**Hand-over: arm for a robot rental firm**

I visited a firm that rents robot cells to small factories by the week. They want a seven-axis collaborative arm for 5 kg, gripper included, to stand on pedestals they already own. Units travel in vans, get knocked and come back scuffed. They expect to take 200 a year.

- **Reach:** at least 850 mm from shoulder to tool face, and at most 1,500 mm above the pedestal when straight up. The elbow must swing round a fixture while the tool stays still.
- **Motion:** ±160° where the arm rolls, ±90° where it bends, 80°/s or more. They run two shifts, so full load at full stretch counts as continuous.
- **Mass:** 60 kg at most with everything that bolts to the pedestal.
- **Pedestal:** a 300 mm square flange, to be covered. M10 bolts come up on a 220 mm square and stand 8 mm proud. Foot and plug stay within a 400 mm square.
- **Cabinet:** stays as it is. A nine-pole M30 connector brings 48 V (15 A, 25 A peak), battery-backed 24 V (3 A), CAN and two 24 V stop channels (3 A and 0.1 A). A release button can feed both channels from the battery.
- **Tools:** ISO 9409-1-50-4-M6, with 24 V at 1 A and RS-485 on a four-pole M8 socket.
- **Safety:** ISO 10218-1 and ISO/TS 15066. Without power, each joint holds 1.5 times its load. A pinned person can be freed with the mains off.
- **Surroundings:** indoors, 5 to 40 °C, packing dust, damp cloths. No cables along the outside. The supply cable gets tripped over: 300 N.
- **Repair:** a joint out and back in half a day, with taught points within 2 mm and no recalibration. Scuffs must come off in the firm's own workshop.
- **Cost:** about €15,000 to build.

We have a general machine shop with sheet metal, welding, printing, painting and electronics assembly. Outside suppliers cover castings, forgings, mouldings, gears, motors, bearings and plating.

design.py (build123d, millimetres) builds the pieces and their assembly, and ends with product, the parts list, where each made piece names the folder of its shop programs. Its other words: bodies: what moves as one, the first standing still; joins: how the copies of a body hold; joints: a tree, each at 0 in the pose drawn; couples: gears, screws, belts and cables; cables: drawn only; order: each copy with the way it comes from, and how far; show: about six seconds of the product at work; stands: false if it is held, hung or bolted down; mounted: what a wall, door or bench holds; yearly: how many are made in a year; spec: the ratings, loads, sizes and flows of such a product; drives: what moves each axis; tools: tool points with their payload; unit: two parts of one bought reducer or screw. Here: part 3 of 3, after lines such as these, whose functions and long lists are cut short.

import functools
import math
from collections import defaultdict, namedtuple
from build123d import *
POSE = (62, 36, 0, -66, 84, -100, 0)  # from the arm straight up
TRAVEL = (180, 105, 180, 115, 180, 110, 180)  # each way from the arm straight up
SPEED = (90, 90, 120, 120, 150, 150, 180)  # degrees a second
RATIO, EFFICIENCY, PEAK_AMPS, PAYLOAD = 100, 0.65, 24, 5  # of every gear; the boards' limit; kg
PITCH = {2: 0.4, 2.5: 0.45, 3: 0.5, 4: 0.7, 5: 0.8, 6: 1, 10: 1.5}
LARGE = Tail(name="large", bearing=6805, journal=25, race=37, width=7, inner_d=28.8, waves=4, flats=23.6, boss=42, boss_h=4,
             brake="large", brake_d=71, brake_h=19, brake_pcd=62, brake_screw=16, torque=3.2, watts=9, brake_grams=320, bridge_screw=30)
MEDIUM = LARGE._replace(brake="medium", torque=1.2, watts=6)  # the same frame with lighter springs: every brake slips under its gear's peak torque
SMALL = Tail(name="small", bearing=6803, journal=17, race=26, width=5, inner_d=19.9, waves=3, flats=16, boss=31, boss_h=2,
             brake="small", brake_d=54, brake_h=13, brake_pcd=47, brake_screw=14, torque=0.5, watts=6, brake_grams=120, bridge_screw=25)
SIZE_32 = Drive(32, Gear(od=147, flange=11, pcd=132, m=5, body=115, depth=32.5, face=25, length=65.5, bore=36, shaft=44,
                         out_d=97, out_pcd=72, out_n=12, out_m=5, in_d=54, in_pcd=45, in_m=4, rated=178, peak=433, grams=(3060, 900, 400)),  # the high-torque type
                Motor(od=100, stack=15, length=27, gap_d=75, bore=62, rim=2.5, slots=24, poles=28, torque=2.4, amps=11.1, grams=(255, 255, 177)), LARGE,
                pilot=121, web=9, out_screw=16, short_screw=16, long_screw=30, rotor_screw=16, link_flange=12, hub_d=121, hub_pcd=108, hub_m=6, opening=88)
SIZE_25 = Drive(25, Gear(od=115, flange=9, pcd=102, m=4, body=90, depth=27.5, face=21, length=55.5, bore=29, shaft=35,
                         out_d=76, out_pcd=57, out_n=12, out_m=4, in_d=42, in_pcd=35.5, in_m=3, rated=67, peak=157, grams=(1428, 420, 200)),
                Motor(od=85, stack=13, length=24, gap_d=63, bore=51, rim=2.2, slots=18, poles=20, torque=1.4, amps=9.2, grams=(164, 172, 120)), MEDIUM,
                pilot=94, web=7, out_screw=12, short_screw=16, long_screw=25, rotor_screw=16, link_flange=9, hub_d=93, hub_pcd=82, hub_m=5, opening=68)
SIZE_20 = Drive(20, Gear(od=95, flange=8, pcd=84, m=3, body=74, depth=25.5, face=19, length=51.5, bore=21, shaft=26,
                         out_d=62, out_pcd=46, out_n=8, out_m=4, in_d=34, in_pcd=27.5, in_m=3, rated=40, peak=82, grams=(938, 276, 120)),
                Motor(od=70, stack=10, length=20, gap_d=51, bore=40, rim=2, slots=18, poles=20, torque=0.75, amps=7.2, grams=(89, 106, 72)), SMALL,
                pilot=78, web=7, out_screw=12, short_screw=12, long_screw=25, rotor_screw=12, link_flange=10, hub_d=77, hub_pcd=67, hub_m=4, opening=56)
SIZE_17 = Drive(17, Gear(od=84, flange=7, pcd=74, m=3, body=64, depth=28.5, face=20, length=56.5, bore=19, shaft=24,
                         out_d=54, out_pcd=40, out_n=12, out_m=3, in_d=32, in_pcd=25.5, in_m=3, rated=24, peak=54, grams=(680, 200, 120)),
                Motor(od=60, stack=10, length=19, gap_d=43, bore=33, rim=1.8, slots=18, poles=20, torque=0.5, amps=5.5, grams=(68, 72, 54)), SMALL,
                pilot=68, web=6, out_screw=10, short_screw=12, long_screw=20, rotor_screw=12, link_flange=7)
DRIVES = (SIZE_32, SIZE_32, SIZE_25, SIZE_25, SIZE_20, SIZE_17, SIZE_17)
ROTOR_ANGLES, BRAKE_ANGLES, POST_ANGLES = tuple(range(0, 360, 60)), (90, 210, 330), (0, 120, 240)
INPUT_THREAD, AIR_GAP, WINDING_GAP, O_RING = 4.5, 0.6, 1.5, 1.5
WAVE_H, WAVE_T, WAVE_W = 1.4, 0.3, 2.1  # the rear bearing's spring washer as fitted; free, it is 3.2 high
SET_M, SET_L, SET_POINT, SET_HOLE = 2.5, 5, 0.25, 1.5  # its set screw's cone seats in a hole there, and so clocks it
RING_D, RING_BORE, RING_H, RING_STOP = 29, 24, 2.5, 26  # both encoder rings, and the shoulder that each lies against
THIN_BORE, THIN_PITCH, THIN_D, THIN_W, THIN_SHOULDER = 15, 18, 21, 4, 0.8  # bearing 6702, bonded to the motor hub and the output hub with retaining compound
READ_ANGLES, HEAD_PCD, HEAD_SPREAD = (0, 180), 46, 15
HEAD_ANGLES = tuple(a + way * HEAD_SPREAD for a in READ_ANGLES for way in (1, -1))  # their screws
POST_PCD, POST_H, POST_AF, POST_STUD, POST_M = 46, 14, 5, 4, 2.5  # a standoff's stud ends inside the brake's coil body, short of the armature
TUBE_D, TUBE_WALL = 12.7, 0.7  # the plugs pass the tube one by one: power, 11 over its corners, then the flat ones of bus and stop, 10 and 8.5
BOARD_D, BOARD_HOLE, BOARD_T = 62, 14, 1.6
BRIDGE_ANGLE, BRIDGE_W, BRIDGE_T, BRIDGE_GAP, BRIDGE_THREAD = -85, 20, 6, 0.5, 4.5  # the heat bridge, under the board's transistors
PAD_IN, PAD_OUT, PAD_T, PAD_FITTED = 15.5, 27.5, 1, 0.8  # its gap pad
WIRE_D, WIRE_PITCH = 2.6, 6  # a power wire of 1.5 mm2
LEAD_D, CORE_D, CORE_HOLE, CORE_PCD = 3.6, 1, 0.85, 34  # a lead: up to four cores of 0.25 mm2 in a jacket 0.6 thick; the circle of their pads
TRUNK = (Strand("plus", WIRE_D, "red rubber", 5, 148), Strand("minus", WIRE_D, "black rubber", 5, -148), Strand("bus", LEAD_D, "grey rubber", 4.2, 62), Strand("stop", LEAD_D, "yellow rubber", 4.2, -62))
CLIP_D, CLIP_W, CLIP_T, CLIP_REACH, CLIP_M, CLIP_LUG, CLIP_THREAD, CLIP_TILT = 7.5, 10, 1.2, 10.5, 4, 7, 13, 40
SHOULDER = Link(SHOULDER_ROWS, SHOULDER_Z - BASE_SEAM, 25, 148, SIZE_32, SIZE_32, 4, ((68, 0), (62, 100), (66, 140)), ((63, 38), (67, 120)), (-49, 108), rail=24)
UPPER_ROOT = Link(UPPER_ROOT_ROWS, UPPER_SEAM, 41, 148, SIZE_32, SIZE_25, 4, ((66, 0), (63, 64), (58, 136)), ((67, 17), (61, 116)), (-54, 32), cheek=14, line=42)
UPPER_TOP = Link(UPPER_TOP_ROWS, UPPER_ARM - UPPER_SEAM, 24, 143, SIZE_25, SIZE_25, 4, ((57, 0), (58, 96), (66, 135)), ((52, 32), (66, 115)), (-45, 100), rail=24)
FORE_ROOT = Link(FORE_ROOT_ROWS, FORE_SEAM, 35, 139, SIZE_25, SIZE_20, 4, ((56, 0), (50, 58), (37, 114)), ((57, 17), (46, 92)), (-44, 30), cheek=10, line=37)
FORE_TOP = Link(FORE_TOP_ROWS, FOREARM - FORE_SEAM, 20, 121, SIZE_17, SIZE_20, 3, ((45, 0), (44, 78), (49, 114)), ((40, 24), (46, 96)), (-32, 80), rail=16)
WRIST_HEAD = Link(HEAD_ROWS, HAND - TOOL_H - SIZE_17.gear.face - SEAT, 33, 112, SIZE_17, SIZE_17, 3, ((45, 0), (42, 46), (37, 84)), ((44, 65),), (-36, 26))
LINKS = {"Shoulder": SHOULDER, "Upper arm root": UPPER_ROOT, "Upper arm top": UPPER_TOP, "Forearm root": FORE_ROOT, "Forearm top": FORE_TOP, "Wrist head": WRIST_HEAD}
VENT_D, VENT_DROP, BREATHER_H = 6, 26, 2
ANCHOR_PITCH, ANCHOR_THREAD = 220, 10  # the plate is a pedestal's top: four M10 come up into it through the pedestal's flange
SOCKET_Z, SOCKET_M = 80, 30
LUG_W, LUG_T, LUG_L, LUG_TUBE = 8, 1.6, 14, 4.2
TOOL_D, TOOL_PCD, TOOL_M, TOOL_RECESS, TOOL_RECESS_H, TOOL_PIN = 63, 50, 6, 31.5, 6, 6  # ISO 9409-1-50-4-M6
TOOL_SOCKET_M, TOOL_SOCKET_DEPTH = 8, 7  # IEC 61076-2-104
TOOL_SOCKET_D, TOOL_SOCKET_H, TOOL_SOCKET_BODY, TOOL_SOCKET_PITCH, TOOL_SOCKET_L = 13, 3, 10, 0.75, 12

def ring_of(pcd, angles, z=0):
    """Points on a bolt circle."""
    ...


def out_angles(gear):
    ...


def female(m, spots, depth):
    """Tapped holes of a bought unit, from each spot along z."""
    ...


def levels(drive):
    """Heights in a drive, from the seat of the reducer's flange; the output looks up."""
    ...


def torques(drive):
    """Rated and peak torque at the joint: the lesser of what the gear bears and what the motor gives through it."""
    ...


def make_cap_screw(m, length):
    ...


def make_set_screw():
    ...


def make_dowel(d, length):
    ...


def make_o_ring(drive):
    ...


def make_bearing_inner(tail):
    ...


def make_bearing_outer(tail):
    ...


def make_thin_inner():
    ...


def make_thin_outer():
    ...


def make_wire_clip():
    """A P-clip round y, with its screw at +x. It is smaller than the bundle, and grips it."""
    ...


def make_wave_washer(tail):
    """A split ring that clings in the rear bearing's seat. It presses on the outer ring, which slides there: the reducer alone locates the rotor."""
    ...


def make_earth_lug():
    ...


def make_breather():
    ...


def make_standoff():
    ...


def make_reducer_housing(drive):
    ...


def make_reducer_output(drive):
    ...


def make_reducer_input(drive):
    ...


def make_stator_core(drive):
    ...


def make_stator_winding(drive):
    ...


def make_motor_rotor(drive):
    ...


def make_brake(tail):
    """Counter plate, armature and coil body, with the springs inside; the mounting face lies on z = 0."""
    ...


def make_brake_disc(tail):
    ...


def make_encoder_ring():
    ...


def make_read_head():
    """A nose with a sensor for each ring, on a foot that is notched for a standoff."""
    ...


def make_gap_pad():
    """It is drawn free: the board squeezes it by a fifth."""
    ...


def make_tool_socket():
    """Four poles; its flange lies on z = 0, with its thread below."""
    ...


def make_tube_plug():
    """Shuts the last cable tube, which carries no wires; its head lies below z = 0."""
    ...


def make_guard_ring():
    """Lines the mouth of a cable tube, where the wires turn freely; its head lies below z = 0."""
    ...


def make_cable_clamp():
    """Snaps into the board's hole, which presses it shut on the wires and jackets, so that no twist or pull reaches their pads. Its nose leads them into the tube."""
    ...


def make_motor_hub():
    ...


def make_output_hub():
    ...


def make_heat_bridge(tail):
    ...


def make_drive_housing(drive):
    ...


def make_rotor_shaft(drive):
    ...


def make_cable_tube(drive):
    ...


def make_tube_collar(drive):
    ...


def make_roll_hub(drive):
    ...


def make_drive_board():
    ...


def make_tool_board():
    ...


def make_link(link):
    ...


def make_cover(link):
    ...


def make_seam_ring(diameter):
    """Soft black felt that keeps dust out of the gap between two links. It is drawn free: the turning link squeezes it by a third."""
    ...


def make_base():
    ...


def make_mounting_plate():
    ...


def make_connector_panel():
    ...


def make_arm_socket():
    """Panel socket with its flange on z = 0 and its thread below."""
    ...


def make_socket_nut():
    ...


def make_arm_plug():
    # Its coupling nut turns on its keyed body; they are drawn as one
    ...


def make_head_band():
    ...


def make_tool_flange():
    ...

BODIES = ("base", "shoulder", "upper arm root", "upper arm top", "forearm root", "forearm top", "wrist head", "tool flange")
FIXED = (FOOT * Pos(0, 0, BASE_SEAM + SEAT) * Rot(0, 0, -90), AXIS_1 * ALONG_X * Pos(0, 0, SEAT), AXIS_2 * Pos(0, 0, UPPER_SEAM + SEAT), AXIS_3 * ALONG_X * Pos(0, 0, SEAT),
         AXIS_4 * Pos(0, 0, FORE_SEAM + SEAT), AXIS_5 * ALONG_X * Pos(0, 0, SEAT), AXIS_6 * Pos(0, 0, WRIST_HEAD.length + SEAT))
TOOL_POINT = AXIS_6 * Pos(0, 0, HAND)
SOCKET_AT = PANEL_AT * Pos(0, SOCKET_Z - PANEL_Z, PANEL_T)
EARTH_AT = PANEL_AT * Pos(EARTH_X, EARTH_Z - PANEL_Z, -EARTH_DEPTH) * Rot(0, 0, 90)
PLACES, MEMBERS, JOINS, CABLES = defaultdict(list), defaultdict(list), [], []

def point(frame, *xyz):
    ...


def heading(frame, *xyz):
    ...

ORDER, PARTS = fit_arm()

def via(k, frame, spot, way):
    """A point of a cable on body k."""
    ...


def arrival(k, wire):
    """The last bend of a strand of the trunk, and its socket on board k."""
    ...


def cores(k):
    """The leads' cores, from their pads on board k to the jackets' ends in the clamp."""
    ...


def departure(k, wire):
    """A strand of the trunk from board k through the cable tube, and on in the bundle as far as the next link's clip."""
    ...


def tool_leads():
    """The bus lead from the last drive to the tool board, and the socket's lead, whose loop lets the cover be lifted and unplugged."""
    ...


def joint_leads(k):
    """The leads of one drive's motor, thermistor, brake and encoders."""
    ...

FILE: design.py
for k in range(len(DRIVES)):
    for wire in TRUNK:
        first = departure(k - 1, wire) if k else [via(0, SOCKET_AT, ring_of(12, [wire.angle])[0][:2] + (-16,), (0, 0, -1))]
        CABLES.append({"d": wire.d, "finish": wire.finish, "through": first + arrival(k, wire)})
    CABLES += joint_leads(k) + (cores(k) if k < len(LINKS) else tool_leads())
CABLES.append({"d": 2.6, "finish": "yellow-green rubber", "through": [via(0, SOCKET_AT, (7, -2, -16), (0, 0, -1)), via(0, EARTH_AT, (LUG_L + 22, 5, -12), (-1, -0.3, 0)),
                                                                      via(0, EARTH_AT, (LUG_L, 0, LUG_TUBE / 2), (-1, 0, 0))]})
CABLES.append({"d": 26, "finish": "light grey rubber", "through": [via(0, SOCKET_AT, (0, 0, 46), (0, 0, 1)), via(0, Pos(), (0, -400, 13), (0, -1, 0))]})  # to the cabinet


def copies(piece, shape):
    return [place * shape for place in PLACES[piece]]


if __name__ == "__main__":
    assembly = Compound(children=[
        *copies("Mounting plate", make_mounting_plate()),  # Mounting plate
        *copies("Base", make_base()),  # Base
        *copies("Connector panel", make_connector_panel()),  # Connector panel
        *copies("Arm socket", make_arm_socket()),  # Arm socket
        *copies("Socket nut", make_socket_nut()),  # Socket nut
        *copies("Cable clamp", make_cable_clamp()),  # Cable clamp
        *copies("Tube plug", make_tube_plug()),  # Tube plug
        *copies("Guard ring", make_guard_ring()),  # Guard ring
        *copies("Wire clip", make_wire_clip()),  # Wire clip
        *copies("Tool socket", make_tool_socket()),  # Tool socket
        *copies("Head band", make_head_band()),  # Head band
        *copies("Tool flange", make_tool_flange()),  # Tool flange
        *copies("Arm plug", make_arm_plug()),  # Arm plug
        *copies("Earth lug", make_earth_lug()),  # Earth lug
        *copies("Breather", make_breather()),  # Breather
        *copies("Shoulder link", make_link(SHOULDER)),  # Shoulder link
        *copies("Shoulder cover", make_cover(SHOULDER)),  # Shoulder cover
        *copies("Upper arm root link", make_link(UPPER_ROOT)),  # Upper arm root link
        *copies("Upper arm root cover", make_cover(UPPER_ROOT)),  # Upper arm root cover
        *copies("Upper arm top link", make_link(UPPER_TOP)),  # Upper arm top link
        *copies("Upper arm top cover", make_cover(UPPER_TOP)),  # Upper arm top cover
        *copies("Forearm root link", make_link(FORE_ROOT)),  # Forearm root link
        *copies("Forearm root cover", make_cover(FORE_ROOT)),  # Forearm root cover
        *copies("Forearm top link", make_link(FORE_TOP)),  # Forearm top link
        *copies("Forearm top cover", make_cover(FORE_TOP)),  # Forearm top cover
        *copies("Wrist head link", make_link(WRIST_HEAD)),  # Wrist head link
        *copies("Wrist head cover", make_cover(WRIST_HEAD)),  # Wrist head cover
        *copies("Seam ring 160", make_seam_ring(160)),  # Seam ring 160
        *copies("Seam ring 140", make_seam_ring(140)),  # Seam ring 140
        *copies("Seam ring 120", make_seam_ring(120)),  # Seam ring 120
        *copies("Seam ring 112", make_seam_ring(112)),  # Seam ring 112
        *copies("Reducer 32 housing", make_reducer_housing(SIZE_32)),  # Reducer 32 housing
        *copies("Reducer 32 output", make_reducer_output(SIZE_32)),  # Reducer 32 output
        *copies("Reducer 32 input", make_reducer_input(SIZE_32)),  # Reducer 32 input
        *copies("Rotor shaft 32", make_rotor_shaft(SIZE_32)),  # Rotor shaft 32
        *copies("Motor rotor 32", make_motor_rotor(SIZE_32)),  # Motor rotor 32
        *copies("Drive housing 32", make_drive_housing(SIZE_32)),  # Drive housing 32
        *copies("Stator core 32", make_stator_core(SIZE_32)),  # Stator core 32
        *copies("Stator winding 32", make_stator_winding(SIZE_32)),  # Stator winding 32
        *copies("Tube collar 32", make_tube_collar(SIZE_32)),  # Tube collar 32
        *copies("Cable tube 32", make_cable_tube(SIZE_32)),  # Cable tube 32
        *copies("O-ring 32", make_o_ring(SIZE_32)),  # O-ring 32
        *copies("Roll hub 32", make_roll_hub(SIZE_32)),  # Roll hub 32
        *copies("Reducer 25 housing", make_reducer_housing(SIZE_25)),  # Reducer 25 housing
        *copies("Reducer 25 output", make_reducer_output(SIZE_25)),  # Reducer 25 output
        *copies("Reducer 25 input", make_reducer_input(SIZE_25)),  # Reducer 25 input
        *copies("Rotor shaft 25", make_rotor_shaft(SIZE_25)),  # Rotor shaft 25
        *copies("Motor rotor 25", make_motor_rotor(SIZE_25)),  # Motor rotor 25
        *copies("Drive housing 25", make_drive_housing(SIZE_25)),  # Drive housing 25
        *copies("Stator core 25", make_stator_core(SIZE_25)),  # Stator core 25
        *copies("Stator winding 25", make_stator_winding(SIZE_25)),  # Stator winding 25
        *copies("Tube collar 25", make_tube_collar(SIZE_25)),  # Tube collar 25
        *copies("Cable tube 25", make_cable_tube(SIZE_25)),  # Cable tube 25
        *copies("O-ring 25", make_o_ring(SIZE_25)),  # O-ring 25
        *copies("Roll hub 25", make_roll_hub(SIZE_25)),  # Roll hub 25

        *copies("Reducer 20 housing", make_reducer_housing(SIZE_20)),  # Reducer 20 housing
        *copies("Reducer 20 output", make_reducer_output(SIZE_20)),  # Reducer 20 output
        *copies("Reducer 20 input", make_reducer_input(SIZE_20)),  # Reducer 20 input
        *copies("Rotor shaft 20", make_rotor_shaft(SIZE_20)),  # Rotor shaft 20
        *copies("Motor rotor 20", make_motor_rotor(SIZE_20)),  # Motor rotor 20
        *copies("Drive housing 20", make_drive_housing(SIZE_20)),  # Drive housing 20
        *copies("Stator core 20", make_stator_core(SIZE_20)),  # Stator core 20
        *copies("Stator winding 20", make_stator_winding(SIZE_20)),  # Stator winding 20
        *copies("Tube collar 20", make_tube_collar(SIZE_20)),  # Tube collar 20
        *copies("Cable tube 20", make_cable_tube(SIZE_20)),  # Cable tube 20
        *copies("O-ring 20", make_o_ring(SIZE_20)),  # O-ring 20
        *copies("Roll hub 20", make_roll_hub(SIZE_20)),  # Roll hub 20
        *copies("Reducer 17 housing", make_reducer_housing(SIZE_17)),  # Reducer 17 housing
        *copies("Reducer 17 output", make_reducer_output(SIZE_17)),  # Reducer 17 output
        *copies("Reducer 17 input", make_reducer_input(SIZE_17)),  # Reducer 17 input
        *copies("Rotor shaft 17", make_rotor_shaft(SIZE_17)),  # Rotor shaft 17
        *copies("Motor rotor 17", make_motor_rotor(SIZE_17)),  # Motor rotor 17
        *copies("Drive housing 17", make_drive_housing(SIZE_17)),  # Drive housing 17
        *copies("Stator core 17", make_stator_core(SIZE_17)),  # Stator core 17
        *copies("Stator winding 17", make_stator_winding(SIZE_17)),  # Stator winding 17
        *copies("Tube collar 17", make_tube_collar(SIZE_17)),  # Tube collar 17
        *copies("Cable tube 17", make_cable_tube(SIZE_17)),  # Cable tube 17
        *copies("O-ring 17", make_o_ring(SIZE_17)),  # O-ring 17
        *copies("Bearing 6805 inner ring", make_bearing_inner(LARGE)),  # Bearing 6805 inner ring
        *copies("Bearing 6805 outer ring", make_bearing_outer(LARGE)),  # Bearing 6805 outer ring
        *copies("Wave washer large", make_wave_washer(LARGE)),  # Wave washer large
        *copies("Brake large", make_brake(LARGE)),  # Brake large
        *copies("Brake disc large", make_brake_disc(LARGE)),  # Brake disc large
        *copies("Brake medium", make_brake(MEDIUM)),  # Brake medium
        *copies("Brake disc medium", make_brake_disc(MEDIUM)),  # Brake disc medium
        *copies("Heat bridge large", make_heat_bridge(LARGE)),  # Heat bridge large
        *copies("Bearing 6803 inner ring", make_bearing_inner(SMALL)),  # Bearing 6803 inner ring
        *copies("Bearing 6803 outer ring", make_bearing_outer(SMALL)),  # Bearing 6803 outer ring
        *copies("Wave washer small", make_wave_washer(SMALL)),  # Wave washer small
        *copies("Brake small", make_brake(SMALL)),  # Brake small
        *copies("Brake disc small", make_brake_disc(SMALL)),  # Brake disc small
        *copies("Heat bridge small", make_heat_bridge(SMALL)),  # Heat bridge small
        *copies("Gap pad", make_gap_pad()),  # Gap pad
        *copies("Motor hub", make_motor_hub()),  # Motor hub
        *copies("Output hub", make_output_hub()),  # Output hub
        *copies("Motor encoder ring", make_encoder_ring()),  # Motor encoder ring
        *copies("Output encoder ring", make_encoder_ring()),  # Output encoder ring
        *copies("Bearing 6702 inner ring", make_thin_inner()),  # Bearing 6702 inner ring
        *copies("Bearing 6702 outer ring", make_thin_outer()),  # Bearing 6702 outer ring
        *copies("Drive board", make_drive_board()),  # Drive board
        *copies("Tool board", make_tool_board()),  # Tool board
        *copies("Encoder read head", make_read_head()),  # Encoder read head
        *copies("Standoff", make_standoff()),  # Standoff
        *copies("Set screw", make_set_screw()),  # Set screw
        *copies("Dowel 2.5x6", make_dowel(2.5, 6)),  # Dowel 2.5x6
        *copies("Dowel 3x16", make_dowel(3, 16)),  # Dowel 3x16
        *copies("Dowel 4x10", make_dowel(4, 10)),  # Dowel 4x10
        *copies("Dowel 6x12", make_dowel(6, 12)),  # Dowel 6x12
        *copies("Dowel 8x20", make_dowel(8, 20)),  # Dowel 8x20
        *copies("Screw M2x8", make_cap_screw(2, 8)),  # Screw M2x8
        *copies("Screw M2x10", make_cap_screw(2, 10)),  # Screw M2x10
        *copies("Screw M2.5x6", make_cap_screw(2.5, 6)),  # Screw M2.5x6
        *copies("Screw M3x10", make_cap_screw(3, 10)),  # Screw M3x10
        *copies("Screw M3x12", make_cap_screw(3, 12)),  # Screw M3x12
        *copies("Screw M3x14", make_cap_screw(3, 14)),  # Screw M3x14
        *copies("Screw M3x16", make_cap_screw(3, 16)),  # Screw M3x16
        *copies("Screw M3x20", make_cap_screw(3, 20)),  # Screw M3x20
        *copies("Screw M3x25", make_cap_screw(3, 25)),  # Screw M3x25
        *copies("Screw M3x30", make_cap_screw(3, 30)),  # Screw M3x30
        *copies("Screw M4x10", make_cap_screw(4, 10)),  # Screw M4x10
        *copies("Screw M4x12", make_cap_screw(4, 12)),  # Screw M4x12
        *copies("Screw M4x14", make_cap_screw(4, 14)),  # Screw M4x14
        *copies("Screw M4x16", make_cap_screw(4, 16)),  # Screw M4x16
        *copies("Screw M4x25", make_cap_screw(4, 25)),  # Screw M4x25
        *copies("Screw M4x30", make_cap_screw(4, 30)),  # Screw M4x30
        *copies("Screw M5x12", make_cap_screw(5, 12)),  # Screw M5x12
        *copies("Screw M5x16", make_cap_screw(5, 16)),  # Screw M5x16
        *copies("Screw M5x30", make_cap_screw(5, 30)),  # Screw M5x30
        *copies("Screw M5x35", make_cap_screw(5, 35)),  # Screw M5x35
        *copies("Screw M6x16", make_cap_screw(6, 16)),  # Screw M6x16
        *copies("Screw M6x35", make_cap_screw(6, 35)),  # Screw M6x35
        *copies("Screw M10x25", make_cap_screw(10, 25)),  # Screw M10x25
    ])


def made(material, finish, piece, **more):
    return {piece: {"folder": piece.lower().replace(" ", "_"), "material": material, "finish": finish, **more}}


def bought(piece, name, material, finish, grams, **more):
    return {piece: {"bought": name, "material": material, "finish": finish, "grams": grams, **more}}


def drive_pieces(drive):
    gear, motor, size, at = drive.gear, drive.motor, drive.size, levels(drive)
    reducer = f"strain wave reducer, hollow unit {size}{' high torque' * (drive is SIZE_32)}, {RATIO} to 1, {gear.rated} N m, bore {gear.bore}, with crossed roller output bearing and shaft seals"
    kit = f"frameless torque motor {motor.od} x {motor.stack}, bore {motor.bore}, {motor.torque} N m, 48 V, with thermistor"
    steel = "blackened steel" if drive is SIZE_17 else "grey steel"
    return {**bought(f"Reducer {size} housing", reducer, "alloy steel", steel, gear.grams[0]),
            **bought(f"Reducer {size} output", reducer, "bearing steel", steel, gear.grams[1], threads=female(gear.out_m, ring_of(gear.out_pcd, out_angles(gear), gear.face), -1.5 * gear.out_m)),
            **bought(f"Reducer {size} input", reducer, "alloy steel", "bright steel", gear.grams[2], threads=female(gear.in_m, ring_of(gear.in_pcd, ROTOR_ANGLES, at.input), INPUT_THREAD)),
            **bought(f"Stator core {size}", kit, "laminated silicon steel", "steel", motor.grams[0]),
            **bought(f"Stator winding {size}", kit, "copper, potted", "copper", motor.grams[1]),
            **bought(f"Motor rotor {size}", kit, "steel ring with neodymium magnets", "nickel", motor.grams[2]),
            f"O-ring {size}": {"bought": f"ORING {gear.body}x{O_RING}", "material": "rubber NBR"},
            **made("aluminium 7075-T6", "aluminium", f"Drive housing {size}"), **made("alloy steel 42CrMo4", "steel", f"Rotor shaft {size}"),
            **made("stainless steel 304", "stainless steel", f"Cable tube {size}"), **made("aluminium 6061-T6", "aluminium", f"Tube collar {size}"),
            **(made("aluminium 7075-T6", "aluminium", f"Roll hub {size}") if drive.hub_d else {})}


def tail_pieces(tail):
    brake = f"slim spring-applied brake {tail.torque} N m, 24 V {tail.watts} W, {tail.brake_d} x {tail.brake_h}, hollow, with its back tapped for an encoder and posts"
    holes = female(POST_M, ring_of(POST_PCD, POST_ANGLES, tail.brake_h), -POST_STUD - 0.6) + female(2, ring_of(HEAD_PCD, HEAD_ANGLES, tail.brake_h), -4)
    return {f"Bearing {tail.bearing} inner ring": {"bought": f"BEARING {tail.bearing}"}, f"Bearing {tail.bearing} outer ring": {"bought": f"BEARING {tail.bearing}"},
            **bought(f"Brake {tail.brake}", brake, "mild steel S235", "zinc steel", tail.brake_grams, threads=holes),
            **bought(f"Brake disc {tail.brake}", brake, "friction lining on a steel core", "black plastic", 8 if tail is SMALL else 14),
            **bought(f"Wave washer {tail.name}", f"split wave spring washer, clips into the {tail.race} bore of bearing {tail.bearing}, {WAVE_W} x {WAVE_T} strip, 40 N", "spring steel", "bright steel",
                     0.4 if tail is SMALL else 0.5, flexible=True),
            **made("aluminium 6061-T6", "aluminium", f"Heat bridge {tail.name}")}


POLISHED, THIN_BEARING = "polished aluminium", f"ball bearing 6702 ZZ, {THIN_BORE} x {THIN_D} x {THIN_W}"
PIECES = {**made("stainless steel 304", "stainless steel", "Mounting plate"), **made("aluminium A356", POLISHED, "Base"), **made("aluminium 5052-H32", "aluminium", "Connector panel"),
          **made("aluminium 6061-T6", "aluminium", "Head band"), **made("aluminium 7075-T6", "aluminium", "Tool flange"), **made("FR4", "green", "Drive board"), **made("FR4", "green", "Tool board"),
          **bought("Arm socket", "circular connector M30, 9 poles, panel socket, 60 V, 25 A", "brass", "nickel", 70,
                   threads=[{"male": True, "d": SOCKET_M, "pitch": 1.5, "from": [0, 0, -1], "to": [0, 0, -12]}]),
          **bought("Socket nut", "lock nut M30x1.5", "brass", "nickel", 16, threads=[{"male": False, "d": SOCKET_M, "pitch": 1.5, "from": [0, 0, 0], "to": [0, 0, 5]}]),
          **bought("Arm plug", "circular connector M30, 9 poles, cable plug with coupling nut, 60 V, 25 A", "brass", "nickel", 110,
                   threads=[{"male": False, "d": 33, "pitch": 1.5, "from": [0, 0, 7], "to": [0, 0, 18]}]),
          **bought("Earth lug", "bare ring terminal 2.5 mm2, M4", "copper, tinned", "tin", 1.2),
          **bought("Breather", f"sintered vent filter disc {VENT_D} x {BREATHER_H}", "sintered steel", "blackened steel", 0.3),
          **bought("Tool socket", "circular connector M8 A, 4 pins, panel, front mount, with lead, 30 V, 3 A", "brass", "nickel", 6,
                   threads=[{"male": True, "d": TOOL_SOCKET_BODY, "pitch": TOOL_SOCKET_PITCH, "from": [0, 0, 0], "to": [0, 0, -TOOL_SOCKET_L]},
                            {"male": False, "d": TOOL_SOCKET_M, "pitch": 1, "from": [0, 0, TOOL_SOCKET_H], "to": [0, 0, TOOL_SOCKET_H - TOOL_SOCKET_DEPTH]}]),
          **bought("Cable clamp", f"slit rubber strain relief grommet for a {BOARD_HOLE} hole, two wires of {WIRE_D} and two leads of {LEAD_D}", "rubber NBR", "black rubber", 1),
          **bought("Tube plug", f"rubber blanking plug for a {TUBE_D} tube", "rubber NBR", "black rubber", 0.7),
          **bought("Set screw", f"set screw with cone point, ISO 4027 M{SET_M}x{SET_L}", "alloy steel", "blackened steel", 0.1,
                   threads=[{"male": True, "d": SET_M, "pitch": PITCH[SET_M], "from": [0, 0, 0], "to": [0, 0, (SET_M - SET_POINT) / 2 - SET_L]}]),
          **bought("Guard ring", f"slit rubber cable bush for a {TUBE_D} tube", "rubber NBR", "black rubber", 0.3),
          **bought("Wire clip", f"nylon P-clip {CLIP_D} mm, {CLIP_W} wide, M{CLIP_M}, black", "PA6", "black plastic", 0.6, flexible=True),
          **bought("Gap pad", f"thermal gap pad {BRIDGE_W} x {PAD_OUT - PAD_IN:g} x {PAD_T}, 3 W/m K, insulating", "silicone", "grey rubber", 0.6),
          **made("aluminium 7075-T6", "aluminium", "Motor hub"), **made("aluminium 7075-T6", "aluminium", "Output hub"),
          **bought("Bearing 6702 inner ring", THIN_BEARING, "bearing steel", "bright steel", 1.5), **bought("Bearing 6702 outer ring", THIN_BEARING, "bearing steel", "bright steel", 2),
          **bought("Motor encoder ring", f"magnetic encoder ring {RING_D}, bore {RING_BORE}, absolute 17 bit, for the motor", "steel with a magnetic rim", "blackened steel", 3.5),
          **bought("Output encoder ring", f"magnetic encoder ring {RING_D}, bore {RING_BORE}, absolute 19 bit, for the output", "steel with a magnetic rim", "blackened steel", 3.5),
          **bought("Encoder read head", "twin read head for two magnetic encoder rings, SPI in a chain, 5 V 0.12 A", "potted circuit board", "black plastic", 4),
          **bought("Standoff", f"male-female hexagon standoff M{POST_M} x {POST_H} + {POST_STUD}, {POST_AF} across flats, brass", "brass", "brass", 2.6,
                   threads=[{"male": True, "d": POST_M, "pitch": PITCH[POST_M], "from": [0, 0, 0], "to": [0, 0, -POST_STUD]}, *female(POST_M, [(0, 0, POST_H)], -5)])}
PIECES["Arm socket"]["threads"].append({"male": True, "d": 33, "pitch": 1.5, "from": [0, 0, 18], "to": [0, 0, 5]})
for name in LINKS:
    PIECES |= made("aluminium A356", POLISHED, f"{name} link") | made("aluminium A356", POLISHED, f"{name} cover")
for drive in dict.fromkeys(DRIVES):
    PIECES |= drive_pieces(drive) | tail_pieces(drive.tail)
for name in PLACES:
    kind, _, size = name.rpartition(" ")
    PIECES |= {"Screw": {name: {"bought": f"ISO4762 {size}", "finish": "blackened steel"}}, "Dowel": {name: {"bought": f"ISO2338 {size}"}}, "Seam ring": made("felt", "black felt", name)}.get(kind, {})


def hinge(name, k, moves, **more):
    return {"name": name, "type": "hinge", "on": BODIES[k], "moves": moves, "at": point(FIXED[k], 0, 0, 0), "axis": heading(FIXED[k], 0, 0, 1), **more}


def posture(*angles):
    return {f"axis {k + 1}": angle - POSE[k] for k, angle in enumerate(angles)}


product = {
    "name": "Seven-axis collaborative robot arm, 5 kg",
    "yearly": 200,
    "pieces": PIECES,
    "bodies": dict(MEMBERS),
    "joins": JOINS,
    "joints": [hinge(f"axis {k + 1}", k, BODIES[k + 1], range=[-TRAVEL[k] - POSE[k], TRAVEL[k] - POSE[k]]) for k in range(7)] + [hinge(f"motor {k + 1}", k, f"rotor {k + 1}") for k in range(7)],
    "couples": [{"follows": f"motor {k + 1}", "drive": f"axis {k + 1}", "ratio": -RATIO, "between": own["wave"] + own["output"], "unit": True} for k, own in enumerate(PARTS)],
    "drives": [{"joint": f"axis {k + 1}", "by": own["core"] + own["magnets"], "rated": torques(DRIVES[k])[0], "peak": torques(DRIVES[k])[1], "speed": SPEED[k], "brake": True} for k, own in enumerate(PARTS)],
    "tools": [{"on": "Tool flange-1", "at": point(TOOL_POINT, 0, 0, 0), "payload_kg": PAYLOAD}],
    "cables": CABLES,
    "order": ORDER,
    "show": [{"move": posture(110, 40, 0, 70, 0, 70, 0), "seconds": 1.6}, {"move": posture(110, 15, 0, 65, 0, 100, 90), "seconds": 0.8},
             {"move": posture(20, 25, -60, 75, 30, 85, 180), "seconds": 1.3}, {"move": posture(10, 50, -50, 65, 40, 80, -20), "seconds": 1.3},
             {"move": posture(*POSE), "seconds": 1.6}],
    "stands": False,
    "mounted": ["Mounting plate-1"],
    "spec": {"grams": 34000 + 13400,
             "volts": 48, "mates": [["Tool flange-1", f"PCD {TOOL_PCD}"], ["Mounting plate-1", f"holes {ANCHOR_PITCH}"]],
             "loads": [{"on": "Tool flange-1", "newtons": 10 * PAYLOAD, "way": [0, 0, -1], "at": point(TOOL_POINT, 0, 0, 0)},
                       *({"joint": f"axis {k + 1}", "newton_metres": torques(drive)[0]} for k, drive in enumerate(DRIVES))]},
}
